Subject: 4-inch racing quadcopter, built and tested

We sell racing quadcopters to pilots and clubs, built, configured and ready to fly. We need one for the 4-inch class: an FPV racing quadcopter on 4-inch propellers, with analog live video on 5.8 GHz, control on 915 MHz and satellite positioning. We expect to sell 300 a year, plus spare propellers.

Without its battery it should weigh no more than 240 g. With the propellers turning it must stay inside 250 x 250 mm. Full thrust should be at least eight times the take-off weight. A heat lasts about two minutes, with full throttle only in short bursts. The camera must tilt from level to at least 40 degrees up.

Crashes are routine. A force of 150 N at any motor, up or down, must leave no permanent bend. If a corner does bend, the pilot must be able to change it at the trackside with hex keys and no soldering. It flies outdoors on dry days, in sun and dust.

Pilots bring their own packs: normally four cells, 14.8 V, 650 mAh and about 75 g, sometimes five cells, 21 V when full. The packs have XT30 plugs and are held by a 16 mm wide strap. The camera is the usual 19 mm wide type with M2 threads in its sides. Boards must fit the 20 x 20 mm M2 pattern, the video antenna screws on an SMA socket, and the positioning module is 18 x 18 x 6 mm.

We can pay about 250 US dollars each, without battery. We understand that you mill, turn, route, laser-cut and bend, print and mould plastics, and assemble circuit boards, and that you have outside suppliers for castings, forgings, springs, extrusions and coatings.

---

**What a heat and a crash ask for**

At the mass limit the craft takes off at 240 + 75 = 315 g, or 3.1 N. Eight times that is 25 N, so each rotor must give 6.2 N. Full throttle is a burst, but 650 mAh spread over two minutes still allows 19.5 A on average. The frame is sized by the 150 N crash force, which is far above the lift.

**Placing four discs round a camera**

1. *Stretched X.* The rotor axes are 115 mm apart across and 127 mm apart fore and aft. With 101.6 mm propellers the swept outline is 217 x 229 mm. On a 115 mm square the blade tips would pass the sleeves of the camera's mounts by only 0.9 mm. A 127 mm square would clear them well, but each arm would be 4 mm longer. As placed, the tips pass the sleeves and the top plate by nearly 5 mm.

**Corners that come off**

2. *Separate arms.* A one-piece cross has fewer screws, but one bent corner scraps it and everything above must come off. I clamp four arms between a 2 mm bottom plate and a 1.5 mm protective plate, with two M3 screws each. A notch in the root clears the head of the nearest board screw, so the arm slides out when its own two screws are undone.

3. *One arm shape.* The price aim decides this. The arm is flat with plain through holes, so it is turned over for the other diagonal. One program makes all 1,200 a year.

4. *Aluminium 7075-T6.* We hold no carbon sheet. A carbon frame would bring the craft to about 188 g. 7075 at the same thicknesses adds about 24 g, giving 212 g, which the limit allows. It is routed from sheet without tooling, then anodised black.

5. *Arm section.* The arm is 10.5 mm wide and 4 mm thick, with three windows. The weakest section is 48 mm from the motor axis, where 10.5 − 3.6 = 6.9 mm of width remains. Its modulus is 6.9 × 4² / 6 = 18.4 mm³. At a yield stress of about 500 MPa it carries 500 × 18.4 / 48 = 190 N. A 3 mm arm would yield at 108 N. Full thrust of 7.5 N stresses this section to only 20 MPa.

**Strap, pack and screw heads**

6. *The strap runs between the lower plates.* Front and rear arm roots stand 16.6 mm apart, and the board screws' heads leave 16.2 mm for the 16 mm strap. It never touches a board.

7. *Rubber pad.* The M3 heads stand 1.65 mm below the bottom plate. A 3 mm EPDM pad keeps the pack 1.35 mm clear of them.

**Thrust against motor, plug and wire**

8. *Motors.* I choose bought 1507 outrunners of 2,800 rpm/V. Each propeller should give 7.5 N at 32,000 rpm for 0.065 N m. The motor gives 3.4 mN m/A × 19 A = 0.065 N m at its peak, so nothing is in reserve. At a lasting 10 A it gives 0.034 N m, about half thrust. That suits a heat flown in bursts.

9. *Supply.* Four motors at 19 A draw 76 A through a 30 A plug. The flight controller therefore reads the current and eases the throttle after two seconds above 30 A. Repeated bursts at 76 A that average 19.5 A would still heat the plug like a steady √(19.5 × 76) = 38 A. So over any two minutes the controller also holds this heating to that of a steady 30 A. With 10 A between bursts, that leaves 120 s × (30² − 10²) / (76² − 10²) = 17 s of full throttle. The controller also limits motor voltage to 14.8 V on a five-cell pack.

10. *Propellers.* Three blades, two hands, moulded in PA6-GF30. The hub's bore is reamed to 5.0 mm and centres on the shaft's plain 4.97 mm foot. At 1,200 a year plus spares, moulding is the sensible process.

**Electronics in a short cage**

11. *One speed controller for four motors.* Separate controllers on the arms would sit where crashes land, and each would have to come off before its arm is changed. One 27 x 36 mm board lies lowest in the cage. The flight controller and video transmitter sit above it on the same M2 screws, and both controllers ride on silicone grommets.

12. *25 mm standoffs.* The board screws end 23.5 mm above the protective plate, which leaves 1.5 mm under the top plate. The gap between the two controllers is 6.5 mm, for motor leads and a USB plug.

**Soft mounts at nose and tail**

13. *Camera cheeks.* Two TPU cheeks stretch over the front standoffs. An M2 screw on each side is both pivot and clamp. A lug behind the camera stops it at 0 and 45 degrees. Clips below hold the control antenna. A rigid bracket would pass each knock to the camera. Cheeks as tall as the camera would stand about 2 mm from the blade tips, and a bent one could reach them. The blades' lowest edge turns 30 mm above the pad's underside, so the cheeks' upper edge lies at 29 mm. Only the part round each standoff is taller. Even twisted toward the motor it stays 59.5 − 6.7 = 52.8 mm from the motor axis, and the blades reach 50.8 mm.

14. *Tail mount.* This TPU piece stretches over the rear standoffs and grips the positioning module. It leans the video antenna back 34 degrees, so the antenna stands upright when the craft flies 34 degrees nose-down. An upright mount would tip it forward just when the pilot is fastest.

15. *Moulding.* Our printers do not run soft TPU, so these three pieces are moulded.

**How each piece is made**

- Arms and three plates: drilled and routed from 7075-T6 sheet in one set-up each, then anodised.
- Standoffs: turned from 5 mm 6061 bar, tapped M3 at both ends, anodised.
- Cheeks: moulded in TPU, with one slide in each tool.
- Tail mount: moulded in TPU along its sleeves; the antenna socket's holes are drilled afterwards.
- Propellers: moulded from a central sprue, drilled and reamed.
- Wire covers: sawn from extruded ASA channel, which needs a die but no mould.
- Battery pad: laser-cut from self-adhesive EPDM sheet.
- Speed and flight controllers: FR4 boards, assembled in house.

Bought: motors, camera, video transmitter, receiver, positioning module, antennas, capacitor, plugs and sockets, grommets, spacers and fasteners.

**Leads**

- Three motor leads run along each arm under its cover, round the standoff and onto the speed controller.
- An eight-way harness joins the two controllers.
- Camera, transmitter and positioning module plug in.
- The battery leads leave under the tail mount. One cable tie holds them with the capacitor and the receiver.

**Building it up**

1. Press four M3 nuts into the protective plate and lock the board screws in it.
2. Add the arms, bottom plate, standoffs and motors.
3. Fit the speed controller with its capacitor; solder the motor and battery leads.
4. Tie down the receiver and stick on the wire covers.
5. Fit the flight controller and harness.
6. Push on the nose with its camera, then clip in the control antenna.
7. Add the transmitter, then the tail with its socket and positioning module.
8. Close the top plate, screw on the video antenna, stick on the pad and fit the propellers last.

To change an arm, peel off its cover, undo four motor screws and two frame screws, and slide it out. The motor stays on its leads.

**Against the brief**

- 300 a year: not shown. The machine and assembly hours for 1,200 arms, 1,200 propellers and the spares have to be worked out.
- Ready to fly, with 5.8 GHz video, 915 MHz control and positioning: the modules are in the model. Their settings and a test for each craft have still to be written.
- Mass, 240 g: to be weighed with the motor plugs. Without them the estimate is about 212 g, which leaves 7 g for each motor's plug.
- 250 x 250 mm: met, 217 x 229 mm.
- Eight times take-off weight: to be tested. The estimate is 30 N / (0.287 kg × 9.81) = 10.7.
- Two-minute heat: not shown. 17 s at 76 A and 103 s at 10 A take 645 of the pack's 650 mAh. A throttle limit that leaves a reserve has to be worked out, then flown.
- Camera tilt, 40 degrees: met, 0 to 45.
- 150 N at a motor: the arm carries 190 N. The plates, root screws and motor in the same path have to be worked out before release, then tested.
- Corner changed with hex keys, no soldering: met for a bent arm. Missed for a damaged motor, whose leads are soldered to the speed controller. Each motor's three leads need a plug that carries 19 A, within the pilot's reach; where it fits and what it adds to the 212 g have to be worked out.
- Camera, boards, SMA socket and positioning module: met. The cheeks stand 19 mm apart, the boards' holes 20 x 20 mm, the socket is 1/4-36, and a soft 17.8 mm pocket grips the 18 mm module.
- Pack and strap: to be tried. The strap has only 0.2 mm to spare, which the board screws' play can use up. If it binds, they need smaller heads. Five-cell running is to be tested.
- Sun and dust: to be tested. The boards are open and need a protective coating, which isn't in the model yet.
- Price: not costed, which must be done against the 250 dollars before release. The single arm shape, untooled sheet parts, sawn covers and bought modules serve it. Five moulds at this volume work against it.

Weak spots, all still open:

- The plug runs far above its rating in bursts, and there is no fuse. The limit on its heating may shorten later bursts. The plug's maker must confirm 76 A for two seconds, or the current must be cut; the buyer must be asked about the missing fuse.
- The motors have no torque in reserve at full throttle. If the thrust test falls short, stronger ones are needed.
- Beside their central window the lower plates narrow to 5.3 mm a side. They must be widened if the 150 N sum shows them yielding.
- A broken blade can injure someone. The pilot's instructions must call for distance and eye protection. The level camera itself stands at blade height, about 6 mm from the tips. The low cheeks leave its top 5 mm and part of the lens bare, and at 40 degrees of tilt the whole glass of the lens stands above them. Crash tests must show how well they guard the camera and that they keep it clear of the blades.
- The speed controller and transmitter are cooled by the rotors' wash, so in still air they may only idle. For how long has to be measured.

The model below still has soldered motor leads. No craft goes to a pilot until they have their plugs.

design.py (build123d, millimetres) builds the pieces and their assembly, and ends with product, the parts list, where each made piece names the folder of its shop programs. Its other words: bodies: what moves as one, the first standing still; joins: how the copies of a body hold; joints: a tree, each at 0 in the pose drawn; holds_by: the pair that keeps a setting, or hand, or load; flexible: thin and springy; stops: copies that meet at the end of a range; cables: drawn only; order: each copy with the way it comes from, and how far; show: about six seconds of the product at work; in_place: wound, tied or threaded where it sits; yearly: how many are made in a year; spec: the ratings, loads, sizes and flows of such a product; drives: what moves each axis; balances: it walks, flies, swims or balances. Part 1 of 2:

FILE: design.py
"""4-inch FPV racing quadcopter on a stretched-X plate frame. The nose points to -y, the aircraft's left side to +x."""
import math
from functools import cache

from build123d import *


# Frame
MOTOR_X, MOTOR_Y = 57.5, 63.5  # rotor axes: 171 across the diagonal
ARM_ANGLE = 46
ARM_T, BOTTOM_T, GUARD_T, TOP_T, PAD_T = 4, 2, 1.5, 2, 3
POST_X, POST_Y, POST_D, POST_L = 13.5, 23.5, 5, 25
POST_THREAD, POST_DRILL, POST_CHAMFER = 8, 10, 0.3  # M3 at both ends
ROOT_X, ROOT_Y = 4.5, 13  # inner arm screws
STACK = 20  # 20 x 20 M2 board pattern
M2_CLEAR, M3_CLEAR = 2.2, 3.2
BUTTON_D, BUTTON_H = 5.7, 1.65  # ISO 7380 M3
Z_BOTTOM = PAD_T  # the pad stands 1.35 proud of the screw heads and keeps the pack off them
Z_ARM = Z_BOTTOM + BOTTOM_T
Z_GUARD = Z_ARM + ARM_T
Z_POST = Z_GUARD + GUARD_T
Z_TOP = Z_POST + POST_L

# Arm: x runs outward through the motor's axis
ARM_W, ROOT_FLANK, ROOT_GAP = 10.5, 7.3, 0.05
ARM_POINT, ARM_HEEL, ARM_PAD = (11.4, 11.4), (5.8, -8), (-3, -8)
ARM_FLARE, ARM_NECK, ARM_SHOULDER = -22, -48, -57
STRAP_LANE = 16.6  # the pack's strap runs between the two lower plates and between the front and rear roots, clear of the boards
ROOT_KEY = [(5.2, STRAP_LANE / 2), (ROOT_GAP, STRAP_LANE / 2), (ROOT_GAP, 15)]  # left and right roots butt on each other
ARM_WINDOWS = [(-52.5, -40.5, 3.6), (-38.5, -26.5, 5), (-24.5, -12.5, 6)]  # from, to and width; they lie under the wire cover
MOTOR_PCD, MOTOR_RELIEF = 12, 5  # four M2 on a 12 circle
HEAD_ROOM = 4.6  # an open notch clears the stack screw's head, so that an arm slides out with its two screws undone

# Plates: half outlines, from tail to nose
TOP_HALF = [(0, 24.2), (13.4, 28.4), (17.4, 24.9), (15.6, 18), (17.5, 0), (15.5, -18.3), (17.2, -24.6), (13.3, -28.3), (7.5, -26.3), (0, -27.4)]
TOP_CROSS = [(0.2, 3), (1.5, 7.5), (6.1, 7.5), (2.1, 0), (5.2, -5.9), (2, -5.9), (0.2, -2.3), (-2.3, -7.6), (-5.6, -7.6), (-2, 0), (-5.4, 6.6), (-1, 6.6)]
TOP_TRIANGLE = [(8.7, -10.6), (4.6, -13.8), (10, -17.7)]
TIE_X, TIE_Y, TIE_L, TIE_W = 4.4, (14.6, 20.7), 4.8, 1.5
WINDOW_R, EDGE_R = 0.8, 1.2
LOWER_QUARTER = [(0, 24), (13, 28.2), (17.4, 24.6), (17.4, 19), (16.2, 13), (15.8, 0)]
MIDDLE_W, MIDDLE_L, MIDDLE_R = 21, 13, 3  # window in both lower plates and the pad
PRESS_NUT_D, PRESS_NUT_H, PRESS_NUT_SHANK, PRESS_NUT_HOLE = 6.3, 1.5, 1.3, 4.2
KEY_HOLE = 3.2  # for a hex key to the stack screws
PAD_QUARTER, PAD_HOLE = [(9.5, 23.5), (9.5, 19), (15, 19)], 6.4
LASH_X, LASH_Y = 3.3, 21.5  # holes for the tie round capacitor, receiver and battery leads

# Wire cover
COVER_FROM, COVER_TO = -53.8, -11.5
COVER_W, COVER_TOP, COVER_H, COVER_SKIRT, COVER_WALL, COVER_ROUND = 8.8, 5.4, 3, 1.3, 0.9, 2

# Motor 1507: heights from its mounting face
BELL_SKIN = [(9.6, 4.6), (10.3, 10.2), (9.7, 14.2), (7.6, 17.5), (4.6, 19.4)]
BELL_ROOF = [(8.6, 13.8), (6.8, 16.7), (3.6, 18.2)]
SEAT_Z, SEAT_D, SHAFT_TOP, SHAFT_BORE = 20.5, 9.2, 32.5, 2.6
SHAFT_FOOT_D, SHAFT_FOOT_L = 4.97, 3  # the plain foot centres the propeller
WINDOWS, WINDOW_IN, WINDOW_OUT, SPOKE_W = 14, 4.9, 9.1, 0.7
FOOT_D, FOOT_H, FOOT_LOBE = 12, 3.5, 4
STATOR_D, STATOR_H, STATOR_Z, SLOTS, POLES = 15, 7, 6.6, 12, 14
TUBE_D, YOKE_D, TOOTH_W, SHOE_T, SLOT_MOUTH = 7.2, 8.8, 1.4, 0.5, 0.9
COIL_IN, COIL_OUT, COIL_END = 4.55, 6.7, 1.4
AIR_GAP, MAGNET_T, MAGNET_ARC, RING_T = 0.2, 0.75, 22, 0.85
BEARING_ID, BEARING_OD, BEARING_W, BEARING_Z = 3, 6, 2.5, (2.2, 12.5)  # MR63ZZ
BALL_D, BALLS, SHIM_T = 0.8, 7, 0.3

# Propeller, 4 inch with three blades. At 32,000 rpm it gives 7.5 N and takes 0.065 N m.
PROP_D, BLADES = 101.6, 3
HUB_D, HUB_H, HUB_BORE, HUB_LEAD, HUB_CROWN = 12.8, 5.8, 5, 0.3, 0.1  # the bore is reamed for the plain foot of an M5 motor shaft
BLADE_ROWS = [  # radius, leading edge, trailing edge, height of the chord's middle, blade angle, thickness; the first three rows are the root's blend into the hub
    (3.2, 5, -4.8, 2.5, 6, 4.6), (4.8, 4.6, -4, 2.6, 9, 4), (6.4, 4.5, -3.4, 2.7, 12, 3), (8, 5, -3.8, 2.8, 15, 2.1), (10.5, 5.8, -4.7, 2.9, 18.5, 1.75), (14, 6.4, -5.1, 3.1, 21, 1.55),
    (20, 6.8, -4.7, 3.1, 22, 1.4), (27, 6.8, -4.3, 2.9, 21, 1.3), (35, 6.2, -3.9, 2.7, 18.5, 1.2), (43, 4.5, -3.6, 2.6, 16.5, 1.05), (48, 2.9, -3.4, 2.7, 16, 0.95), (50, 1.9, -3.1, 2.8, 15.5, 0.9),
    (PROP_D / 2, 1, -2.3, 2.8, 15.5, 0.8)]
AEROFOIL = [(0, 0), (0.02, 0.4), (0.08, 0.74), (0.18, 0.94), (0.33, 1), (0.6, 0.95), (0.85, 0.66), (1, 0.25)]  # shares of the chord and of the thickness
BLADE_CAMBER, BLADE_STEP = 0.04, 1.7
NUT_FLANGE, NUT_AF, NUT_H, NUT_CROWN, NUT_HEX, NUT_RING, NUT_INSERT = 10.8, 8, 6.2, 7.6, 4.4, 6.8, 1.5  # M5 flanged lock nut

# Camera, 19 mm micro size: y from its pivot
CAMERA_Y, CAMERA_Z, CAMERA_TILT, TILT_MOST = -31, 24.8, 20, 45
CAMERA_W, CAMERA_BACK, CAMERA_FRONT, CAMERA_NOSE = 19, 7, -2, -4.6
LOCK_D, LOCK_TO, LENS_D, LENS_TO, GLASS_D = 11, -6.2, 12, -9.6, 8.4

# Camera cheek: outlines in the frame's y and z
SLEEVE_D, SLEEVE_BORE, SLEEVE_L, SLEEVE_LEAD = 7.9, 4.8, POST_L, 0.4  # the soft sleeves are stretched over the standoffs
EAR_T, EAR_ROOT, EAR_TAPER, EAR_ROUND = 2.4, -5.4, 4.5, 0.6  # the ear thins toward the nose, where the blade tips pass
EAR_WALL, EAR_SINK_D, WASHER_D, WASHER_T = 1.5, 5.5, 5, 0.3  # seat of the pivot screw and its ISO 7089 washer
STOP_T, STOP_L = 3, 4.2  # lug behind the camera: its back meets it at both ends of the tilt
EAR_EDGE = [(-27, 29), (-34, 28.8), (-39.8, 27.2), (-43.2, 23.4), (-42.2, 19), (-37, 14.9), (-27, 15.4)]  # stays below the blades, whose lowest edge turns at 30
EAR_WINDOWS = [(-37.8, 20.4, 20)]
EAR_WINDOW_L, EAR_WINDOW_W = 4.4, 2.2
STRUT_IN, STRUT_W = 12.5, 4
STRUT_BACK = [(-25, 15.2), (-29, 14), (-33.4, 11.5), (-38.2, 8.9)]
STRUT_BELLY = [(-36.2, 4.8), (-32.8, 7.4), (-31.6, 9.5), (-29.5, Z_POST), (-25, Z_POST)]
DIPOLE_Y, DIPOLE_Z = -39, 5.7
CLIP_D, CLIP_BORE, CLIP_MOUTH, CLIP_LIP = 7.2, 3.8, 1.6, 1.8  # the dipole is pushed in from the front, between the round lips

# Control dipole, 915 MHz
TEE_L, TEE_W, TEE_H, TEE_END, TEE_TAPER = 34, 6.2, 5, 4, 12.2
STEM_D, STEM_L, STEM_RISE, WEB_W, WEB_L, WEB_T = 4.6, 11.5, 18, 8.8, 9, 3.4
ELEMENT_D, ELEMENT_LEFT, ELEMENT_RIGHT, ELEMENT_DROP, CAP_D, CAP_L = 1.5, 78, 68, 1.8, 2.9, 14
BAND_FROM, BAND_W = 4.6, 5

# Tail mount: the deck leans back; s runs down it from the socket's axis
DECK_Y, DECK_Z, DECK_LEAN, DECK_T, ARCH_R, ARCH_ROUND = 34.7, 29.6, 34, 4, 9.5, 1.2
DECK_HOLE, DECK_HOLE_S = 7, -1.4  # for the socket's neck and its pigtail's plug
GPS_W, GPS_H, GPS_S, PATCH_T, PATCH_W = 18, 6, 15.1, 4, 13.5
POCKET_W, POCKET_DEPTH, POCKET_WALL, POCKET_FLOOR = 17.8, 5.6, 1.6, 1.2  # the soft pocket grips the module
POCKET_PAD, POCKET_PAD_S = 0.9, 19.5
FLOOR_FROM = 15.2  # ahead of this the pocket is open below, for the module's socket and plug
WING_PLAN = [(10.4, 23.5), (16.6, 25.4), (15, 33.2), (13, 33.8), (10.4, 45), (8.8, 45), (8.8, 30)]
WING_SIDE = [(23.5, 15), (23.5, 30.8), (31, 30.8), (45, 21.8), (45, 15)]
WING_BEVEL = 1.5
WING_CORE_AT, WING_CORE_D, WING_CORE_L = (12.2, 30), (3.8, 3), 13  # the wing is cored from below

# SMA socket, 1/4-36, and the video antenna: heights above the deck
FLANGE_L, FLANGE_W, FLANGE_T, FLANGE_HOLES = 16, 5.7, 2, 12.2
SMA_D, SMA_PITCH, SMA_NECK, SMA_FROM, SMA_TO, SMA_TAIL = 6.35, 0.706, 4.6, 4.8, 11.6, 4.5
SMA_AF, SMA_NUT_FROM, SMA_NUT_TO = 8, 8, 14.5
BOOT_STEPS = [(6.6, 28), (5.6, 34), (4.6, 38.8)]
COAX_D, DISC_T, DISC_D, CHOKE_D = 3.5, 1, 22.5, 12  # RG402
CHOKE_Z, LOWER_DISC_Z, UPPER_DISC_Z = 54.2, 65.7, 70.3

# Board stack
BOARD_T, GROMMET_D, GROMMET_HOLE, GROMMET_LIP = 1.6, 4.4, 3, 2
M2_NUT_H, M2_NUT_HEX, SPACER_D, SPACER_L = 2.8, 1.9, 4, 2.5  # the lower lock nuts lift the boards clear of the arm screws; the lower spacers leave room for a USB plug over the motor leads
ESC_W, ESC_FRONT, ESC_REAR, ESC_CORNER = 27, -18, 18, 3
PHASE_X, PHASE_PITCH = 11.9, 2.4
BATTERY_X, BATTERY_Y, CAP_PITCH, CAP_Y, CAP_HOLE = 6.8, 15.3, 5, 16.5, 0.9
FC_W, FC_L, FC_MOUTH = 26.6, 23.7, 2
FC_PAD_X, FC_PAD_PITCH = (12.1, 9.9), 1.7
FC_PADS = [["RX_5V", "RX_GND", "RX_TX", "RX_RX", "VTX_BAT", "VTX_GND", "VTX", "VTX_CTL"], ["CAM_5V", "CAM_GND", "CAM", "LED", "GPS_RX", "GPS_TX", "GPS_GND", "GPS_5V"]]
SOCKET_L, SOCKET_H, SOCKET_DEPTH, SOCKET_IN, PLUG_GRIP, PIN_Z = 4.25, 2.9, 3, 0.6, 1.2, 1.5  # JST SH, 1 mm pitch
HARNESS_WAYS, LEAD_WAYS, CAMERA_WAYS = 8, 4, 3
UFL_D, UFL_H, UFL_CAP, UFL_TAIL = 2, 1.25, 2.7, 3.5  # U.FL coaxial joint
USB_W, USB_L, USB_H, USB_OUT = 7.5, 5, 2.5, 0.5  # Micro-USB B
VTX_W, VTX_T, VTX_UFL = 27, 1, (-3.5, 10.8)
RX_W, RX_L, RX_H, RX_ROUND, RX_UFL = 12, 18, 3.2, 1, (-3.2, -5)
CAN_D, CAN_L, CAN_FROM, CAN_LEAD = 10, 12.5, 20, 0.6  # 470 uF 35 V
CAN_Z = Z_POST + CAN_D / 2
GROMMET_L = BOARD_T + 2 * GROMMET_LIP
Z_GROMMET = Z_POST + M2_NUT_H
Z_ESC = Z_GROMMET + GROMMET_LIP
Z_FC = Z_ESC + GROMMET_L + SPACER_L
Z_SPACERS = [z + BOARD_T + GROMMET_LIP for z in (Z_ESC, Z_FC)]
Z_VTX = Z_SPACERS[1] + SPACER_L
Z_RX = Z_POST + CAN_D  # the receiver is tied on the capacitor, away from the transmitter's heat

# XT30 plug
PLUG_AT, PLUG_W, PLUG_H, PLUG_L, PLUG_PITCH = (-5.7, 80.3, 7.3), 10.2, 5.2, 11.2, 5
COLLAR_L, COLLAR_T, PANEL_Y, PANEL_W, PANEL_L = 1.5, 0.3, 3.1, 6.6, 2.2
LEAD_D, SHRINK_D, SHRINK_L = 2.8, 3.7, 15
PHASE_D, SIGNAL_D, PIGTAIL_D = 1.5, 0.7, 1.1
LASHED_X, LASHED_Z = 6, 18.2  # where the battery leads pass the tie
STRAP_W, STRAP_T, STRAP_HEAD = 2.5, 1, (5, 4.7, 3.6)

# Rotors: signs of x and y, hand (1 turns anticlockwise from above), angle of the first blade
ROTORS = {"front left": (1, -1, -1, 98), "front right": (-1, -1, 1, 77), "rear right": (-1, 1, -1, 24), "rear left": (1, 1, 1, 3.5)}

UP = (Align.CENTER, Align.CENTER, Align.MIN)
DOWN = (Align.CENTER, Align.CENTER, Align.MAX)


def four(x, y):
    return [(sx * x, sy * y) for sx, sy, _, _ in ROTORS.values()]


def both_sides(half):
    return half + [(-x, y) for x, y in half[::-1] if x]


def outline(points, radius=0):
    with BuildSketch() as shape:
        with BuildLine():
            Polyline(*points, close=True)
        make_face()
        if radius:
            fillet(shape.vertices(), radius)
    return shape.sketch


def on_arm(x, y):
    """A point of the frame, in the coordinates of the rear left arm."""
    p = Vector(x - MOTOR_X, y - MOTOR_Y).rotate(Axis.Z, -ARM_ANGLE)
    return p.X, p.Y


def lathe(points):
    """A section in r and z, to be revolved about z."""
    return Plane.XZ * outline(points)


# ---- Frame

def make_arm():
    half, notch = ARM_W / 2, tuple(v + HEAD_ROOM / 2 for v in on_arm(STACK / 2, STACK / 2))
    heel = (notch[0], -half)
    with BuildPart() as arm:
        with BuildSketch() as plan:
            with BuildLine():
                Polyline((ARM_FLARE, -half), heel, notch, *[on_arm(*p) for p in ROOT_KEY], (ARM_SHOULDER, ROOT_FLANK), (ARM_NECK, half), (ARM_FLARE, half))
                TangentArc((ARM_FLARE, half), ARM_POINT, tangent=(1, 0))
                Polyline(ARM_POINT, ARM_HEEL, ARM_PAD)
                TangentArc((ARM_FLARE, -half), ARM_PAD, tangent=(1, 0))
            make_face()
            for corner, radius in ((ARM_POINT, 1.5), (ARM_HEEL, 3), (ARM_PAD, 10), ((ARM_NECK, half), 15), ((ARM_SHOULDER, ROOT_FLANK), 8), (heel, 1), (notch, 2), (on_arm(*ROOT_KEY[0]), 2), (on_arm(*ROOT_KEY[1]), 0.8)):
                fillet(plan.vertices().sort_by_distance(corner)[0], radius)
            for start, end, width in ARM_WINDOWS:
                with Locations(((start + end) / 2, 0)):
                    SlotOverall(end - start, width, mode=Mode.SUBTRACT)
        extrude(amount=ARM_T)
        Hole(MOTOR_RELIEF / 2)
        with PolarLocations(MOTOR_PCD / 2, 4, 45):
            Hole(M2_CLEAR / 2)
        with Locations(on_arm(POST_X, POST_Y), on_arm(ROOT_X, ROOT_Y)):
            Hole(M3_CLEAR / 2)
    return arm.part


def lower_plate(thickness, root_hole, stack_hole, *tie_holes):
    with BuildPart() as plate:
        extrude(outline(both_sides(LOWER_QUARTER + [(x, -y) for x, y in LOWER_QUARTER[-2::-1]]), 2 * EDGE_R), amount=thickness, dir=(0, 0, 1))
        with BuildSketch():
            RectangleRounded(MIDDLE_W, MIDDLE_L, MIDDLE_R)
        extrude(amount=thickness, mode=Mode.SUBTRACT)
        with Locations(*four(POST_X, POST_Y), *tie_holes):
            Hole(M3_CLEAR / 2)
        with Locations(*four(ROOT_X, ROOT_Y)):
            Hole(root_hole / 2)
        with GridLocations(STACK, STACK, 2, 2):
            Hole(stack_hole / 2)
    return plate.part


def make_bottom_plate():
    return lower_plate(BOTTOM_T, M3_CLEAR, KEY_HOLE)


def make_protective_plate():
    return lower_plate(GUARD_T, PRESS_NUT_HOLE, M2_CLEAR, (LASH_X, LASH_Y), (-LASH_X, LASH_Y))


def make_top_plate():
    with BuildPart() as plate:
        extrude(outline(both_sides(TOP_HALF), EDGE_R), amount=TOP_T, dir=(0, 0, 1))
        for window in (TOP_CROSS, TOP_TRIANGLE, [(-x, y) for x, y in TOP_TRIANGLE]):
            extrude(outline(window, WINDOW_R), amount=TOP_T, dir=(0, 0, 1), mode=Mode.SUBTRACT)
        with BuildSketch():
            with Locations(*[(side * TIE_X, y) for side in (1, -1) for y in TIE_Y]):
                SlotOverall(TIE_L, TIE_W, rotation=90)  # cable-tie slots
        extrude(amount=TOP_T, mode=Mode.SUBTRACT)
        with Locations(*four(POST_X, POST_Y)):
            Hole(M3_CLEAR / 2)
    return plate.part


def make_standoff():
    with BuildPart() as post:
        Cylinder(POST_D / 2, POST_L, align=UP)
        chamfer(post.edges().filter_by(GeomType.CIRCLE), POST_CHAMFER)
        for end in (Plane.XY, Plane((0, 0, POST_L), z_dir=(0, 0, -1))):
            with Locations(end):
                Cylinder(1.5, POST_THREAD, align=UP, mode=Mode.SUBTRACT)
                Cylinder(1.25, POST_DRILL, align=UP, mode=Mode.SUBTRACT)
    return post.part


def make_battery_pad():
    with BuildPart() as pad:
        with BuildSketch():
            add(outline(both_sides(PAD_QUARTER + [(x, -y) for x, y in PAD_QUARTER[::-1]]), EDGE_R))
            RectangleRounded(MIDDLE_W, MIDDLE_L, MIDDLE_R, mode=Mode.SUBTRACT)
        extrude(amount=PAD_T, dir=(0, 0, 1))
        with Locations(*four(ROOT_X, ROOT_Y)):
            Hole(PAD_HOLE / 2)
        with GridLocations(STACK, STACK, 2, 2):
            Hole(KEY_HOLE / 2)
    return pad.part


def cover_section():
    """The channel's section in y and z."""
    w, top, lean = COVER_W / 2, COVER_TOP / 2, COVER_WALL * math.tan(math.pi / 8)
    half = [(w - COVER_WALL, 0), (w, 0), (w, COVER_SKIRT), (top, COVER_H)]
    inside = [(top - lean, COVER_H - COVER_WALL), (w - COVER_WALL, COVER_SKIRT - lean)]
    with BuildSketch() as section:
        add(outline(both_sides(half) + [(-y, z) for y, z in inside[::-1]] + inside))
        for corners, radius in ((half[2:], COVER_ROUND), (inside, COVER_ROUND - COVER_WALL)):
            fillet([section.vertices().sort_by_distance(corner)[0] for corner in both_sides(corners)], radius)
    return section.sketch


def make_wire_cover():
    with BuildPart() as cover:
        extrude(Plane.YZ * cover_section(), amount=COVER_TO - COVER_FROM, dir=(1, 0, 0))
    return cover.part


# ---- Soft mounts

def sleeve_bore():
    r = SLEEVE_BORE / 2
    with BuildPart() as bore:
        revolve(lathe([(0, 0), (r + SLEEVE_LEAD, 0), (r, SLEEVE_LEAD), (r, SLEEVE_L), (0, SLEEVE_L)]), Axis.Z)
    return bore.part


def camera_cheek(side):
    """Origin: the foot of its sleeve. side 1 is the left one."""
    inner = CAMERA_W / 2 - POST_X
    flank = lambda x: Plane.YZ.offset(x).shift_origin((x, POST_Y, -Z_POST))
    with BuildPart() as cheek:
        with BuildSketch(flank(inner)):
            with BuildLine():
                Spline(*EAR_EDGE)
                Line(EAR_EDGE[-1], EAR_EDGE[0])
            make_face()
        extrude(amount=2 * EAR_T, dir=(1, 0, 0))
        split(bisect_by=Plane((inner + EAR_T, EAR_ROOT, 0), z_dir=Vector(1, 0, 0).rotate(Axis.Z, -EAR_TAPER)), keep=Keep.BOTTOM)
        fillet(cheek.faces().sort_by(Axis.X)[-1].edges().sort_by(SortBy.LENGTH)[-1], EAR_ROUND)
        with BuildSketch():
            Circle(SLEEVE_D / 2)
            with BuildLine():  # fairing from sleeve to ear
                flare, crease = Vector(SLEEVE_D / 2 - 0.02, 0).rotate(Axis.Z, -55), (STRUT_IN - POST_X, EAR_ROOT)
                Polyline(flare, (0, 1), (inner, 1), (inner, EAR_ROOT), crease)
                TangentArc(flare, crease, tangent=flare.rotate(Axis.Z, -82))
            make_face()
        extrude(amount=SLEEVE_L)
        with BuildSketch(flank(inner - STOP_T)):
            reach = CAMERA_BACK + 0.05
            apex = Vector(CAMERA_Y + reach, CAMERA_Z - reach * math.tan(math.radians(TILT_MOST / 2)))
            level, raised = Vector(0, -STOP_L), Vector(0, STOP_L).rotate(Axis.Z, -TILT_MOST)
            add(outline([apex, apex + level, apex + level + Vector(raised.X, 0), apex + raised], 0.4))
        extrude(amount=STOP_T - inner, dir=(1, 0, 0))
        with BuildSketch(flank(inner)):
            for y, z, angle in EAR_WINDOWS:
                with Locations((y, z)):
                    SlotOverall(EAR_WINDOW_L, EAR_WINDOW_W, rotation=angle)
        extrude(amount=EAR_T, both=True, mode=Mode.SUBTRACT)
        with BuildSketch(flank(STRUT_IN - POST_X)):
            with BuildLine():
                Spline(*STRUT_BACK)
                Polyline(STRUT_BACK[-1], *STRUT_BELLY, STRUT_BACK[0])
            make_face()
            with Locations((DIPOLE_Y, DIPOLE_Z)):
                Circle(CLIP_D / 2)
                Circle(CLIP_BORE / 2, mode=Mode.SUBTRACT)
                with Locations((-CLIP_D / 2, 0)):
                    Rectangle(CLIP_D, CLIP_MOUTH, mode=Mode.SUBTRACT)
                with Locations(*[(-CLIP_D / 2 + 0.6, way * ((CLIP_MOUTH + CLIP_LIP) / 2 - 0.05)) for way in (1, -1)]):
                    Circle(CLIP_LIP / 2)
        extrude(amount=STRUT_W, dir=(1, 0, 0))
        add(sleeve_bore(), mode=Mode.SUBTRACT)
        with Locations(flank(inner + EAR_WALL)):
            with Locations((CAMERA_Y, CAMERA_Z)):
                Cylinder(M2_CLEAR / 2, 2 * EAR_T, mode=Mode.SUBTRACT)
                Cylinder(EAR_SINK_D / 2, SLEEVE_D, align=UP, mode=Mode.SUBTRACT)
        if side < 0:
            mirror(about=Plane.YZ, mode=Mode.REPLACE)
    return cheek.part


def make_left_cheek():
    return camera_cheek(1)


def make_right_cheek():
    return camera_cheek(-1)


def deck(y=0, z=0):
    """The tail mount's sloping face, for an origin at y and z of the frame."""
    lean = math.radians(DECK_LEAN)
    return Plane((0, DECK_Y - y, DECK_Z - z), x_dir=(1, 0, 0), z_dir=(0, math.sin(lean), math.cos(lean)))


def wing_core():
    with BuildPart() as core:
        with Locations((WING_CORE_AT[0], WING_CORE_AT[1] - POST_Y, WING_SIDE[0][1] - Z_POST)):
            Cone(WING_CORE_D[0] / 2, WING_CORE_D[1] / 2, WING_CORE_L, align=UP)
    return core.part


def make_tail_mount():
    """Origin: midway between the feet of its sleeves."""
    face, box, deep = deck(POST_Y, Z_POST), POCKET_W + 2 * POCKET_WALL, POCKET_DEPTH + POCKET_FLOOR
    start, end, plumb = GPS_S - box / 2, GPS_S + box / 2, math.tan(math.radians(DECK_LEAN))
    across = Plane(face.origin, x_dir=face.y_dir, z_dir=(1, 0, 0))  # s, and the height over the deck
    with BuildPart() as wing:
        extrude(outline([(x, y - POST_Y) for x, y in WING_PLAN]), amount=SLEEVE_L, dir=(0, 0, 1))
        extrude(Plane.YZ * outline([(y - POST_Y, z - Z_POST) for y, z in WING_SIDE]), amount=2 * POST_X, both=True, mode=Mode.INTERSECT)
        shoulder, flank = Vector(WING_PLAN[1][0], WING_PLAN[1][1] - POST_Y, WING_SIDE[1][1] - Z_POST - WING_BEVEL), Vector(WING_PLAN[2]) - Vector(WING_PLAN[1])
        split(bisect_by=Plane(shoulder, z_dir=flank.normalized().rotate(Axis.Z, -90) + Vector(0, 0, 1)), keep=Keep.BOTTOM)
        add(wing_core(), mode=Mode.SUBTRACT)
    with BuildPart() as mount:
        with BuildSketch(face):
            with BuildLine():
                foot = Vector(box / 2, start)
                spring = foot.normalized().rotate(Axis.Z, -math.degrees(math.acos(ARCH_R / foot.length))) * ARCH_R
                arch = ThreePointArc((-spring.X, spring.Y), (0, -ARCH_R), spring)
                Polyline(spring, foot, (-foot.X, foot.Y), arch @ 0)
            make_face()
        extrude(amount=DECK_T, dir=-face.z_dir)
        fillet(mount.edges().group_by(Axis(face.origin, face.z_dir))[-1].sort_by(Axis.Y)[:-1], ARCH_ROUND)
        # The front of the pocket and of its side pads is plumb, so that the mould draws
        extrude(across * outline([(start, 0), (end, 0), (end, -deep), (start, -deep), (start - (deep - DECK_T) * plumb, -DECK_T), (start, -DECK_T)]), amount=box / 2, both=True)
        extrude(across * outline([(POCKET_PAD_S - deep * plumb / 2, 0), (end, 0), (end, -deep), (POCKET_PAD_S + deep * plumb / 2, -deep)]), amount=box / 2 + POCKET_PAD, both=True)
        add([wing.part, wing.part.mirror(Plane.YZ)])
        with BuildSketch(face) as pocket:
            with Locations((0, GPS_S)):
                RectangleRounded(POCKET_W, POCKET_W, 1)  # seat of an 18 x 18 positioning module
        extrude(amount=-POCKET_DEPTH, mode=Mode.SUBTRACT)
        with BuildSketch(face):
            add(pocket.sketch_local)
            split(bisect_by=Plane.ZX.offset(FLOOR_FROM), keep=Keep.BOTTOM)
        extrude(amount=deep, dir=-face.z_dir, mode=Mode.SUBTRACT)
        with BuildSketch(face):  # seat of a two-hole SMA flange
            with Locations((0, DECK_HOLE_S)):
                Circle(DECK_HOLE / 2)
            with GridLocations(FLANGE_HOLES, 0, 2, 1):
                Circle(M2_CLEAR / 2)
        extrude(amount=-DECK_T, mode=Mode.SUBTRACT)
        with GridLocations(2 * POST_X, 0, 2, 1):
            Cylinder(SLEEVE_D / 2, SLEEVE_L, align=UP)
            add(sleeve_bore(), mode=Mode.SUBTRACT)
    return mount.part


# ---- Propellers

def blade_rows():
    """Rows at close steps, on curves that pass through the given ones and never overshoot them."""
    rates = [[(v - u) / (b[0] - a[0]) for u, v in zip(a, b)] for a, b in zip(BLADE_ROWS, BLADE_ROWS[1:])]
    slopes = [rates[0], *([2 * p * q / (p + q) if p * q > 0 else 0 for p, q in zip(a, b)] for a, b in zip(rates, rates[1:])), rates[-1]]
    rows = []
    for a, b, start, end in zip(BLADE_ROWS, BLADE_ROWS[1:], slopes, slopes[1:]):
        span = b[0] - a[0]
        steps = math.ceil(span / BLADE_STEP)
        for t in (k / steps for k in range(steps)):
            rows.append([(1 - t) ** 2 * ((1 + 2 * t) * u + t * span * p) + t * t * ((3 - 2 * t) * v + (t - 1) * span * q) for u, v, p, q in zip(a, b, start, end)])
    return rows + BLADE_ROWS[-1:]


def camber_point(row, hand, share):
    """A point of a blade's mean line, at a share of the chord from the leading edge."""
    r, lead, trail, z, angle, _ = row
    chord = lead - trail
    return Vector(r, hand * (lead - share * chord), z + chord * ((0.5 - share) * math.tan(math.radians(angle)) + 4 * BLADE_CAMBER * share * (1 - share)))


def aerofoil(row, hand):
    """A curve over the back, round the nose and along the face, closed by a trailing edge of about 0.3."""
    spots = AEROFOIL[:0:-1] + [(share, -thick) for share, thick in AEROFOIL]
    skin = Edge.make_spline([camber_point(row, hand, share) + Vector(0, 0, thick * row[5] / 2) for share, thick in spots],
                            parameters=[1 - math.copysign(math.sqrt(share), thick) for share, thick in spots])
    return Wire([skin, Edge.make_line(skin @ 1, skin @ 0)])


@cache
def propeller(hand):
    """Origin: the middle of the hub's seat."""
    r, bore = HUB_D / 2, HUB_BORE / 2
    with BuildPart() as blade:
        loft([Face(aerofoil(row, hand)) for row in blade_rows()])
    with BuildPart() as prop:
        with BuildSketch(Plane.XZ.rotated((0, 0, 180 / BLADES))):
            with BuildLine():
                flank = ThreePointArc((r - HUB_CROWN, 0), (r, HUB_H / 2), (r - HUB_CROWN, HUB_H))  # drafted both ways
                Polyline(flank @ 1, (bore, HUB_H), (bore, HUB_LEAD), (bore + HUB_LEAD, 0), flank @ 0)
            make_face()
        revolve(axis=Axis.Z)
        add([blade.part.rotate(Axis.Z, k * 360 / BLADES) for k in range(BLADES)])
    return prop.part


def make_clockwise_propeller():
    return propeller(-1)


def make_anticlockwise_propeller():
    return propeller(1)


def make_propeller_nut():
    with BuildPart() as nut:
        with BuildSketch():
            RegularPolygon(NUT_AF / 2, 6, major_radius=False)
        extrude(amount=NUT_HEX)
        revolve(lathe([(0, 0), (NUT_AF, 0), (NUT_AF / 2 + 0.7, NUT_HEX - 0.5), (NUT_AF / 2 - 0.1, NUT_HEX), (0, NUT_HEX)]), Axis.Z, mode=Mode.INTERSECT)
        revolve(lathe([(0, 0), (NUT_FLANGE / 2, 0), (NUT_FLANGE / 2, 0.7), (NUT_CROWN / 2, 1.6), (NUT_CROWN / 2, NUT_H - 0.4), (NUT_CROWN / 2 - 0.3, NUT_H), (0, NUT_H)]), Axis.Z)
        Hole(2.5)
        with Locations((0, 0, NUT_HEX)):
            Cylinder(NUT_RING / 2, NUT_INSERT, align=UP, mode=Mode.SUBTRACT)
            Cylinder(NUT_RING / 2 - 0.25, NUT_H, align=UP, mode=Mode.SUBTRACT)  # the crown is rolled over the insert
    return nut.part


def ring(outside, bore, height, z=0):
    with BuildPart() as part:
        with BuildSketch(Plane.XY.offset(z)):
            Circle(outside / 2)
            Circle(bore / 2, mode=Mode.SUBTRACT)
        extrude(amount=height)
    return part.part


def make_nut_insert():
    return ring(NUT_RING, 5, NUT_INSERT, NUT_HEX)


# ---- Motor: a bought 1507 outrunner, 12 slots and 14 poles. Origin: the middle of its mounting face; the leads leave toward -x.

MAGNET_IN = STATOR_D / 2 + AIR_GAP
RING_IN = MAGNET_IN + MAGNET_T
TUBE_TOP = BEARING_Z[1] + BEARING_W


def make_motor_base():
    with BuildPart() as base:
        with BuildSketch():
            Circle(FOOT_D / 2)
            for angle in (45, 135):
                SlotCenterToCenter(MOTOR_PCD, FOOT_LOBE, rotation=angle)
        extrude(amount=FOOT_H)
        Cylinder(YOKE_D / 2 - 0.2, STATOR_Z, align=UP)
        Cylinder(TUBE_D / 2, TUBE_TOP, align=UP)
        Hole(BEARING_OD / 2 - 0.4)
        Cylinder(BEARING_OD / 2, BEARING_Z[0] + BEARING_W, align=UP, mode=Mode.SUBTRACT)
        with Locations((0, 0, BEARING_Z[1])):
            Cylinder(BEARING_OD / 2, BEARING_W, align=UP, mode=Mode.SUBTRACT)
        with PolarLocations(MOTOR_PCD / 2, 4, 45):
            Hole(1)
    return base.part


def make_motor_stator():
    with BuildPart() as core:
        with BuildSketch(Plane.XY.offset(STATOR_Z)):
            Circle(STATOR_D / 2)
            Circle(STATOR_D / 2 - SHOE_T, mode=Mode.SUBTRACT)
            with PolarLocations(STATOR_D / 2, SLOTS, 180 / SLOTS):
                Rectangle(3 * SHOE_T, SLOT_MOUTH, mode=Mode.SUBTRACT)
            with PolarLocations((STATOR_D + YOKE_D) / 4 - 0.2, SLOTS):
                Rectangle((STATOR_D - YOKE_D) / 2, TOOTH_W)
            Circle(YOKE_D / 2)
            Circle(TUBE_D / 2, mode=Mode.SUBTRACT)
        extrude(amount=STATOR_H)
    return core.part


def make_motor_windings():
    with BuildPart() as coil:
        for r in (COIL_IN, COIL_OUT):
            with BuildSketch(Plane.YZ.offset(r)):
                with Locations((0, STATOR_Z + STATOR_H / 2)):
                    SlotOverall(STATOR_H + 2 * COIL_END, 2 * r * math.tan(math.pi / SLOTS) - 0.25, rotation=90)
        loft()
        with Locations((COIL_IN, 0, STATOR_Z)):
            Box(STATOR_D, TOOTH_W, STATOR_H, align=UP, mode=Mode.SUBTRACT)
    with BuildPart() as windings:
        with PolarLocations(0, SLOTS):
            add(coil.part)
        add(ring(2 * COIL_OUT - 1.6, 2 * COIL_OUT - 3, 0.8, STATOR_Z - COIL_END - 0.4))  # links between the coils
        with Locations((-COIL_OUT + 0.6, 0, FOOT_H + 0.1)):
            Box(1.6, 3 * PHASE_D, STATOR_Z - COIL_END - FOOT_H - 0.2, align=UP)  # the three lead joints
    return windings.part


def make_motor_bell():
    skirt, boss = RING_IN + RING_T, BEARING_ID / 2 + 0.4
    with BuildPart() as bell:
        with BuildSketch(Plane.XZ):
            with BuildLine():
                ThreePointArc(*BELL_SKIN[:3])
                ThreePointArc(*BELL_SKIN[2:])
                Polyline(BELL_SKIN[-1], (SEAT_D / 2, SEAT_Z), (BEARING_ID / 2, SEAT_Z), (BEARING_ID / 2, TUBE_TOP), (boss, TUBE_TOP), (boss, TUBE_TOP + 0.8), (BELL_ROOF[-1][0], TUBE_TOP + 1.6), BELL_ROOF[-1])
                ThreePointArc(*BELL_ROOF[::-1])
                Polyline(BELL_ROOF[0], (skirt, BELL_ROOF[0][1]), (skirt, BELL_SKIN[0][1]), BELL_SKIN[0])
            make_face()
        revolve(axis=Axis.Z)
        flank = lambda r: r * math.tan(math.pi / WINDOWS) - SPOKE_W / 2
        with BuildSketch(Plane.XY.offset(BELL_ROOF[0][1] + 0.4)):
            with PolarLocations(0, WINDOWS):
                add(outline([(WINDOW_IN, -flank(WINDOW_IN)), (WINDOW_OUT, -flank(WINDOW_OUT)), (WINDOW_OUT, flank(WINDOW_OUT)), (WINDOW_IN, flank(WINDOW_IN))], 0.75))
        extrude(amount=SEAT_Z, mode=Mode.SUBTRACT)
    return bell.part


def make_motor_flux_ring():
    return ring(2 * (RING_IN + RING_T), 2 * RING_IN, BELL_ROOF[0][1] - BELL_SKIN[0][1] - 0.6, BELL_SKIN[0][1] + 0.6)


def make_motor_magnet():
    with BuildPart() as magnet:
        revolve(lathe([(MAGNET_IN, STATOR_Z), (RING_IN, STATOR_Z), (RING_IN, STATOR_Z + STATOR_H), (MAGNET_IN, STATOR_Z + STATOR_H)]), Axis.Z, MAGNET_ARC)
    return magnet.part


def make_motor_shaft():
    r, foot = BEARING_ID / 2, BEARING_Z[0]
    with BuildPart() as shaft:
        revolve(lathe([(1, foot), (r, foot), (r, SEAT_Z), (SHAFT_FOOT_D / 2, SEAT_Z), (SHAFT_FOOT_D / 2, SEAT_Z + SHAFT_FOOT_L), (2.5, SEAT_Z + SHAFT_FOOT_L), (2.5, SHAFT_TOP - 0.4),
                       (2.1, SHAFT_TOP), (SHAFT_BORE / 2, SHAFT_TOP), (SHAFT_BORE / 2, SEAT_Z + 2), (0, SEAT_Z + 1.2), (0, foot + 4), (1, foot + 4)]), Axis.Z)
    return shaft.part


def make_motor_shim():
    return ring(BEARING_ID + 1, 2.1, SHIM_T, BEARING_Z[0] - SHIM_T)


def make_motor_shaft_screw():
    with BuildPart() as screw:
        with Locations((0, 0, BEARING_Z[0] - SHIM_T)):
            Cylinder(2, 1.1, align=DOWN)
            Cylinder(1, 3.5, align=UP)
        with BuildSketch(Plane.XY.offset(BEARING_Z[0] - SHIM_T - 1.1)):
            RegularPolygon(0.75, 6, major_radius=False)
        extrude(amount=0.8, mode=Mode.SUBTRACT)
    return screw.part


def make_bearing_outer():
    """Outer ring with its two shields."""
    race, lip = (BEARING_ID + BEARING_OD) / 4 + BALL_D / 2 + 0.02, (BEARING_ID + BEARING_OD) / 4 - BALL_D / 2 + 0.15
    with BuildPart() as outer:
        add(ring(BEARING_OD, 2 * race, BEARING_W))
        for z in (0.15, BEARING_W - 0.35):
            add(ring(BEARING_OD - 0.2, 2 * lip, 0.2, z))
    return outer.part


def make_bearing_inner():
    """Inner ring with its balls."""
    pitch = (BEARING_ID + BEARING_OD) / 4
    with BuildPart() as inner:
        add(ring(2 * pitch - BALL_D + 0.16, BEARING_ID, BEARING_W))
        with Locations((0, 0, BEARING_W / 2)):
            with PolarLocations(pitch, BALLS, 10):
                Sphere(BALL_D / 2)
    return inner.part


# ---- Camera: a bought unit. Origin: the middle of its pivot; it looks along -y.

def camera_plane(y):
    return Plane.XZ.offset(-y)


def make_camera_housing():
    with BuildPart() as housing:
        with BuildSketch(camera_plane(CAMERA_BACK)):
            RectangleRounded(CAMERA_W, CAMERA_W, 1.6)
        extrude(amount=CAMERA_BACK - CAMERA_FRONT)
        with BuildSketch(camera_plane(CAMERA_FRONT)):
            RectangleRounded(CAMERA_W, CAMERA_W, 1.6)
        with BuildSketch(camera_plane(CAMERA_NOSE)):
            RectangleRounded(LOCK_D + 0.4, LOCK_D + 0.4, LOCK_D / 2 - 0.6)
        loft()
        with BuildSketch(camera_plane(CAMERA_BACK)):
            RectangleRounded(CAMERA_W - 3, CAMERA_W - 3, 1)
        extrude(amount=3.6, mode=Mode.SUBTRACT)
        with BuildSketch(camera_plane(CAMERA_BACK - 2.6)):
            RectangleRounded(CAMERA_W - 2, CAMERA_W - 2, 1)  # the two shells hold the sensor board between them
        extrude(amount=1, mode=Mode.SUBTRACT)
        with Locations(camera_plane(0)):
            Hole(4)
        for side in (1, -1):
            with Locations(Plane.YZ.offset(side * CAMERA_W / 2)):
                Cylinder(1, 8, mode=Mode.SUBTRACT)
    return housing.part


def make_camera_board():
    with BuildPart() as board:
        with BuildSketch(camera_plane(CAMERA_BACK - 2.6)):
            RectangleRounded(CAMERA_W - 2, CAMERA_W - 2, 1)
        extrude(amount=1)
        with Locations(camera_plane(CAMERA_BACK - 3.6)):
            Box(5.6, 4.6, 0.8, align=UP)  # 1/3 inch sensor
        with Locations(camera_plane(CAMERA_BACK - 2.6)):
            with Locations((0, -4.5)):
                Box(6, 6, 0.9, align=DOWN)
    return board.part


def make_camera_lens():
    with BuildPart() as lens:
        with Locations(camera_plane(-1)):
            Cylinder(4, -1 - CAMERA_NOSE, align=UP)
        with BuildSketch(camera_plane(CAMERA_NOSE)):
            Circle(LOCK_D / 2)
            with PolarLocations(LOCK_D / 2, 24):
                Circle(0.3, mode=Mode.SUBTRACT)  # knurled lock ring
        extrude(amount=CAMERA_NOSE - LOCK_TO)
        revolve(outline([(0, LOCK_TO), (LOCK_D / 2 - 0.2, LOCK_TO), (LENS_D / 2, LENS_TO + 1.1), (LENS_D / 2, LENS_TO), (0, LENS_TO)]), Axis.Y)  # the barrel flares toward its rim
        chamfer(lens.edges().group_by(Axis.Y)[0], 0.5)
        with Locations(camera_plane(LENS_TO)):
            Cylinder(GLASS_D / 2 - 0.3, 1.2, align=DOWN, mode=Mode.SUBTRACT)
        with Locations(camera_plane(LENS_TO + 0.3)):
            Cylinder(GLASS_D / 2, 0.9, align=DOWN, mode=Mode.SUBTRACT)  # the front lens lies behind a lip
    return lens.part


def make_camera_glass():
    with BuildPart() as glass:
        with BuildSketch():
            with BuildLine():
                rim = (GLASS_D / 2 - 0.3, LENS_TO + 0.3)
                Polyline(rim, (GLASS_D / 2, LENS_TO + 0.3), (GLASS_D / 2, LENS_TO + 1.2), (0, LENS_TO + 1.2), (0, LENS_TO - 0.4))
                TangentArc((0, LENS_TO - 0.4), rim, tangent=(1, 0))
            make_face()
        revolve(axis=Axis.Y)
    return glass.part


# ---- Antennas and positioning module: bought units

def make_dipole():
    """Origin: the middle of the tee."""
    with BuildPart() as dipole:
        for x, w, h in ((-TEE_TAPER, TEE_END + 0.2, TEE_END + 0.2), (-4, TEE_W, TEE_H), (BAND_FROM + BAND_W, TEE_W, TEE_H), (TEE_TAPER, TEE_END + 0.2, TEE_END + 0.2)):
            with BuildSketch(Plane.YZ.offset(x)):
                RectangleRounded(w, h, 1.6)
        loft(ruled=True)
        with Locations(Plane.YZ):
            Cylinder(TEE_END / 2, TEE_L)
        with Locations(Rot(STEM_RISE - 90, 0, 0)):
            Cylinder(STEM_D / 2, STEM_L, align=UP)
        extrude(Plane.XY.rotated((STEM_RISE, 0, 0)) * outline([(-WEB_W / 2, 2), (WEB_W / 2, 2), (1, WEB_L), (-1, WEB_L)]), amount=WEB_T / 2, both=True)  # webs from stem to tee
        for way, reach in ((1, ELEMENT_LEFT), (-1, ELEMENT_RIGHT)):
            with BuildLine() as element:  # the wire dips under the front arm
                dip = Spline((way * TEE_L / 2, 0, 0), (way * (TEE_L / 2 + 10), 0, -ELEMENT_DROP), tangents=((way, 0, 0), (way, 0, 0)))
                Line(dip @ 1, (way * (reach - CAP_L / 2), 0, -ELEMENT_DROP))
            with BuildSketch(Plane.YZ.offset(way * TEE_L / 2)):
                Circle(ELEMENT_D / 2)
            sweep(path=element.line)
            with BuildSketch(Plane.XY.offset(-ELEMENT_DROP)):
                with Locations((way * (reach - CAP_L / 2), 0)):
                    RectangleRounded(CAP_L, CAP_D, CAP_D / 2 - 0.4)
                split(bisect_by=Plane.XZ)
            revolve(axis=Axis((0, 0, -ELEMENT_DROP), (1, 0, 0)))
    return dipole.part


def make_dipole_band():
    with BuildPart() as band:
        with BuildSketch(Plane.YZ.offset(BAND_FROM)):
            RectangleRounded(TEE_W + 0.7, TEE_H + 0.7, 1.95)
            RectangleRounded(TEE_W, TEE_H, 1.6, mode=Mode.SUBTRACT)
        extrude(amount=BAND_W)
    return band.part


def make_antenna_socket():
    with BuildPart() as socket:
        with BuildSketch():
            RectangleRounded(FLANGE_L, FLANGE_W, 2)
        extrude(amount=FLANGE_T)
        revolve(lathe([(0, -SMA_TAIL), (1.1, -SMA_TAIL), (1.1, -2.5), (2, -2.5), (2, 0), (SMA_NECK / 2, 0), (SMA_NECK / 2, SMA_FROM), (SMA_D / 2, SMA_FROM), (SMA_D / 2, SMA_TO), (2.3, SMA_TO), (2.3, SMA_TO - 1.9), (0, SMA_TO - 1.9)]), Axis.Z)
        with GridLocations(FLANGE_HOLES, 0, 2, 1):
            Hole(1)
    return socket.part


def make_antenna_plug():
    top = SMA_NUT_TO - 0.9
    with BuildPart() as plug:
        with BuildSketch(Plane.XY.offset(SMA_NUT_FROM)):
            RegularPolygon(SMA_AF / 2, 6, major_radius=False)
        extrude(amount=top - SMA_NUT_FROM)
        revolve(lathe([(0, SMA_NUT_FROM), (SMA_AF / 2 - 0.1, SMA_NUT_FROM), (SMA_AF / 2 + 0.7, SMA_NUT_FROM + 0.5), (SMA_AF / 2 + 0.7, top - 0.5), (SMA_AF / 2 - 0.1, top), (0, top)]), Axis.Z, mode=Mode.INTERSECT)
        with Locations((0, 0, top)):
            Cylinder(SMA_AF / 2 - 0.4, SMA_NUT_TO - top, align=UP)
        Cylinder(SMA_D / 2, SMA_TO + 0.4, align=UP, mode=Mode.SUBTRACT)
        with Locations((0, 0, SMA_TO - 1.9)):
            Cylinder(2.25, 2.4, align=UP)
    return plug.part


def make_antenna_boot():
    with BuildPart() as boot:
        skin, z = [], SMA_NUT_TO
        for d, to in BOOT_STEPS:
            skin += [(d / 2, z), (d / 2, to)]
            z = to + 0.7
        revolve(lathe([(COAX_D / 2, SMA_NUT_TO), *skin, (COAX_D / 2, BOOT_STEPS[-1][1])]), Axis.Z)
    return boot.part

def make_antenna_coax():
    r, low, high = COAX_D / 2, LOWER_DISC_Z, UPPER_DISC_Z + DISC_T
    with BuildPart() as coax:  # with the solder fillets that hold the discs
        revolve(lathe([(0, SMA_NUT_TO), (r, SMA_NUT_TO), (r, CHOKE_Z - 0.8), (r + 0.7, CHOKE_Z), (r, CHOKE_Z), (r, low - 0.8), (r + 0.7, low), (r, low), (r, UPPER_DISC_Z), (0.5, UPPER_DISC_Z), (0.5, high), (1.3, high), (0.6, high + 0.8), (0, high + 0.9)]), Axis.Z)
    return coax.part


def make_antenna_choke_disc():
    return ring(CHOKE_D, COAX_D, DISC_T, CHOKE_Z)


def make_antenna_lower_disc():
    return ring(DISC_D, COAX_D, DISC_T, LOWER_DISC_Z)


def make_antenna_upper_disc():
    return ring(DISC_D, 1, DISC_T, UPPER_DISC_Z)


def make_gps_board():
    """Origin: the pocket's floor."""
    with BuildPart() as board:
        with BuildSketch():
            RectangleRounded(GPS_W, GPS_W, 1)
        extrude(amount=GPS_H - PATCH_T)
    return board.part


def make_gps_ceramic():
    with BuildPart() as ceramic:
        with BuildSketch(Plane.XY.offset(GPS_H - PATCH_T)) as tile:
            Rectangle(GPS_W - 0.1, GPS_W - 0.1)
            marked, *others = tile.vertices().sort_by_distance((-GPS_W, GPS_W))
            fillet(others, 1.8)
            chamfer(tile.vertices().sort_by_distance(marked)[0], 1.6)
        extrude(amount=PATCH_T)
    return ceramic.part


def make_gps_patch():
    with BuildPart() as patch:
        with BuildSketch(Plane.XY.offset(GPS_H)) as plate:
            Rectangle(PATCH_W, PATCH_W)
            chamfer([v for v in plate.vertices() if v.X * v.Y > 0], 1.3)
            with Locations((0, -PATCH_W / 2)):
                Rectangle(0.5, 1.6, mode=Mode.SUBTRACT)  # tuning notch
        extrude(amount=0.15)
        with Locations((0, -1.3, GPS_H + 0.15)):
            Cone(1.7, 0.9, 0.6, align=UP)  # soldered feed pin
    return patch.part


# ---- Board stack

def make_speed_controller():
    w, c = ESC_W / 2, ESC_CORNER
    with BuildPart() as board:
        extrude(outline(both_sides([(w - c, ESC_REAR), (w, ESC_REAR - c), (w, ESC_FRONT + 1), (w - 1, ESC_FRONT)])), amount=BOARD_T, dir=(0, 0, 1))
        with GridLocations(STACK, STACK, 2, 2):
            Hole(GROMMET_HOLE / 2)
        with Locations((CAP_PITCH / 2, CAP_Y), (-CAP_PITCH / 2, CAP_Y)):
            Hole(CAP_HOLE / 2)
    return board.part


def make_flight_controller():
    with BuildPart() as board:
        with BuildSketch():
            RectangleRounded(FC_W, FC_L, 0.6)
            with GridLocations(STACK, STACK, 2, 2):
                Circle(GROMMET_HOLE / 2, mode=Mode.SUBTRACT)
            with GridLocations(STACK, FC_L, 2, 2):
                Rectangle(FC_MOUTH, FC_L - STACK, mode=Mode.SUBTRACT)  # the grommets are pushed in from the edge
        extrude(amount=BOARD_T)
    return board.part


def make_grommet():
    with BuildPart() as grommet:
        Cylinder(GROMMET_D / 2, GROMMET_L, align=UP)
        fillet(grommet.edges().filter_by(GeomType.CIRCLE), 0.5)
        add(ring(GROMMET_D + 1, GROMMET_HOLE, BOARD_T, GROMMET_LIP), mode=Mode.SUBTRACT)
        Hole(1)
    return grommet.part


def make_spacer():
    return ring(SPACER_D, M2_CLEAR, SPACER_L)


def sh_socket(ways):
    """Origin: the foot of its mouth, which looks along -y."""
    with BuildPart() as socket:
        Box(ways + 2, SOCKET_L, SOCKET_H, align=(Align.CENTER, Align.MIN, Align.MIN))
        with Locations((0, 0, PIN_Z)):
            Box(ways + 0.8, SOCKET_DEPTH, SOCKET_H - 0.9, align=(Align.CENTER, Align.MIN, Align.CENTER), mode=Mode.SUBTRACT)
    return socket.part


def sh_plug(ways):
    with BuildPart() as plug:
        with Locations((0, 0, PIN_Z)):
            Box(ways + 0.84, SOCKET_DEPTH, SOCKET_H - 0.9, align=(Align.CENTER, Align.MIN, Align.CENTER))  # a friction fit
            Box(ways + 2, PLUG_GRIP, SOCKET_H - 0.3, align=(Align.CENTER, Align.MAX, Align.CENTER))
    return plug.part


def coax_socket():
    with BuildPart() as socket:
        Box(2.6, 2.6, 0.35, align=UP)
        Cylinder(UFL_D / 2, UFL_H, align=UP)
    return socket.part


def make_coax_plug():
    """Origin: the foot of its socket. The cable leaves along -y."""
    with BuildPart() as plug:
        with Locations((0, 0, 0.35)):
            Cylinder(UFL_CAP / 2, UFL_H + 0.5, align=UP)
        with Locations((0, 0, PIN_Z)):
            Box(1.5, UFL_TAIL, 1.2, align=(Align.CENTER, Align.MAX, Align.CENTER))
        Cylinder(UFL_D / 2 - 0.02, UFL_H, align=UP, mode=Mode.SUBTRACT)
    return plug.part


def make_usb_socket():
    """Origin: its mouth, on the board's underside; the mouth looks along -x."""
    w = USB_W / 2
    with BuildPart() as socket:
        extrude(Plane.YZ * outline([(-w, 0), (-w, -1.5), (1 - w, -USB_H), (w - 1, -USB_H), (w, -1.5), (w, 0)], 0.4), amount=USB_L, dir=(1, 0, 0))
        extrude(Plane.YZ * outline([(0.3 - w, -0.3), (0.3 - w, -1.4), (1.1 - w, 0.3 - USB_H), (w - 1.1, 0.3 - USB_H), (w - 0.3, -1.4), (w - 0.3, -0.3)]), amount=USB_L - 1.4, dir=(1, 0, 0), mode=Mode.SUBTRACT)
        with Locations((USB_L / 2, 0, -0.95)):
            Box(USB_L - 1.6, 5, 0.6)
    return socket.part


def make_transmitter_board():
    with BuildPart() as board:
        with BuildSketch():
            RectangleRounded(VTX_W, VTX_W, 2.5)
        extrude(amount=VTX_T)
        with GridLocations(STACK, STACK, 2, 2):
            Hole(M2_CLEAR / 2)
        for x, y, w, h in ((-3.6, 1, 6, 0.9), (4.5, -7, 4, 2), (8, -2.6, 3, 1)):  # synthesiser, coil, controller
            with Locations((x, y, VTX_T)):
                Box(w, w, h, align=UP)
        with Locations((*VTX_UFL, VTX_T)):
            add(coax_socket())
    return board.part


def make_transmitter_chip_part():
    with BuildPart() as chip:
        Box(0.6, 1.2, 0.5, align=UP)
    return chip.part


def make_receiver():
    with BuildPart() as receiver:
        Box(RX_W, RX_L, RX_H, align=UP)
        fillet(receiver.edges().filter_by(Axis.Y), RX_ROUND)  # in heat-shrink sleeve
        with Locations((*RX_UFL, RX_H)):
            add(coax_socket())
    return receiver.part


def make_capacitor():
    """Origin: the middle of its sealed end; the can lies along +y."""
    reach, over, under = CAN_FROM - CAP_Y, Z_ESC + BOARD_T + 1 - CAN_Z, Z_ESC - 0.6 - CAN_Z
    with BuildPart() as can:
        with Locations(Plane.ZX):
            Cylinder(CAN_D / 2, CAN_L, align=UP)
        fillet(can.edges().filter_by(GeomType.CIRCLE), 0.6)
        for x in (CAP_PITCH / 2, -CAP_PITCH / 2):
            with BuildLine() as lead:
                FilletPolyline((x, 0.5, 0), (x, -1.1, 0), (x, -1.1, over), (x, -reach, over), (x, -reach, under), radius=0.8)
            with BuildSketch(Plane((x, 0.5, 0), z_dir=(0, 1, 0))):
                Circle(CAN_LEAD / 2)
            sweep(path=lead.line)
    return can.part


def make_plug_housing():
    """XT30. Origin: the middle of its back; the mouth looks along +y."""
    def keyed(w, h):
        with BuildSketch(Plane.ZX) as shape:
            Rectangle(h, w)
            fillet(shape.vertices().group_by(Axis.Y)[0], h / 2 - 0.3)
        return shape.sketch

    with BuildPart() as housing:
        extrude(keyed(PLUG_W, PLUG_H), amount=PLUG_L)
        extrude(Pos(0, PLUG_L) * keyed(PLUG_W - 1.2, PLUG_H - 1.2), amount=-6.5, mode=Mode.SUBTRACT)
        extrude(keyed(PLUG_W + 2 * COLLAR_T, PLUG_H + 2 * COLLAR_T), amount=COLLAR_L)
        with BuildSketch(Plane.XY.offset(PLUG_H / 2), Plane.XY.offset(-PLUG_H / 2)):
            with Locations((0.7, PANEL_Y)):
                RectangleRounded(PANEL_W, PANEL_L, 0.6)  # sunk panel
        extrude(amount=0.3, both=True, mode=Mode.SUBTRACT)
        with Locations(Plane.ZX):
            with GridLocations(0, PLUG_PITCH, 1, 2):
                Hole(1)
    return housing.part


def make_plug_pin():
    with BuildPart() as pin:
        with Locations(Plane.ZX):
            Cylinder(1, PLUG_L - 1, align=UP)
            Cylinder(LEAD_D / 2, 2.5, align=DOWN)  # solder cup
        fillet(pin.edges().group_by(Axis.Y)[-1], 0.6)
    return pin.part


def make_plug_sleeve():
    with BuildPart() as sleeve:
        with BuildSketch(Plane.ZX):
            Circle(SHRINK_D / 2)
            Circle(LEAD_D / 2, mode=Mode.SUBTRACT)
        extrude(amount=-SHRINK_L)
    return sleeve.part


# ---- Fasteners

def socket_screw(d, length, head, key, depth):
    with BuildPart() as screw:
        revolve(head, Axis.Z)
        top = screw.part.bounding_box().max.Z
        Cylinder(d / 2, length, align=DOWN)
        chamfer(screw.edges().group_by(Axis.Z)[0], 0.12 * d)
        with BuildSketch(Plane.XY.offset(top)):
            RegularPolygon(key / 2, 6, major_radius=False)
        extrude(amount=-depth, mode=Mode.SUBTRACT)
    return screw.part


def button_screw(length):
    with BuildSketch(Plane.XZ) as head:
        with BuildLine():
            Polyline((1.25, BUTTON_H), (0, BUTTON_H), (0, 0), (BUTTON_D / 2, 0), (BUTTON_D / 2, 0.25))
            RadiusArc((BUTTON_D / 2, 0.25), (1.25, BUTTON_H), -3)
        make_face()
    return socket_screw(3, length, head.sketch, 2, 1.1)


def cap_screw(length):
    return socket_screw(2, length, lathe([(0, 0), (1.9, 0), (1.9, 1.8), (1.75, 2), (0, 2)]), 1.5, 1.1)


def pan_screw(length):
    with BuildPart() as screw:
        revolve(lathe([(0, -length), (0.75, -length), (1, 0.25 - length), (1, 0), (2, 0), (2, 0.7), (1.7, 1.25), (1.2, 1.6), (0, 1.6)]), Axis.Z)
        with BuildSketch(Plane.XY.offset(1.6)):
            Rectangle(2, 0.5)
            Rectangle(0.5, 2)
        extrude(amount=-0.9, mode=Mode.SUBTRACT)
    return screw.part


def make_m2_nut():
    with BuildPart() as nut:
        with BuildSketch():
            RegularPolygon(2, 6, major_radius=False)
        extrude(amount=M2_NUT_H)
        revolve(lathe([(1, 0), (2, 0), (2.4, 0.3), (2.4, M2_NUT_HEX - 0.3), (1.95, M2_NUT_HEX), (1.95, M2_NUT_H - 0.2), (1.75, M2_NUT_H), (1, M2_NUT_H)]), Axis.Z, mode=Mode.INTERSECT)
    return nut.part


def make_washer():
    return ring(WASHER_D, M2_CLEAR, WASHER_T)
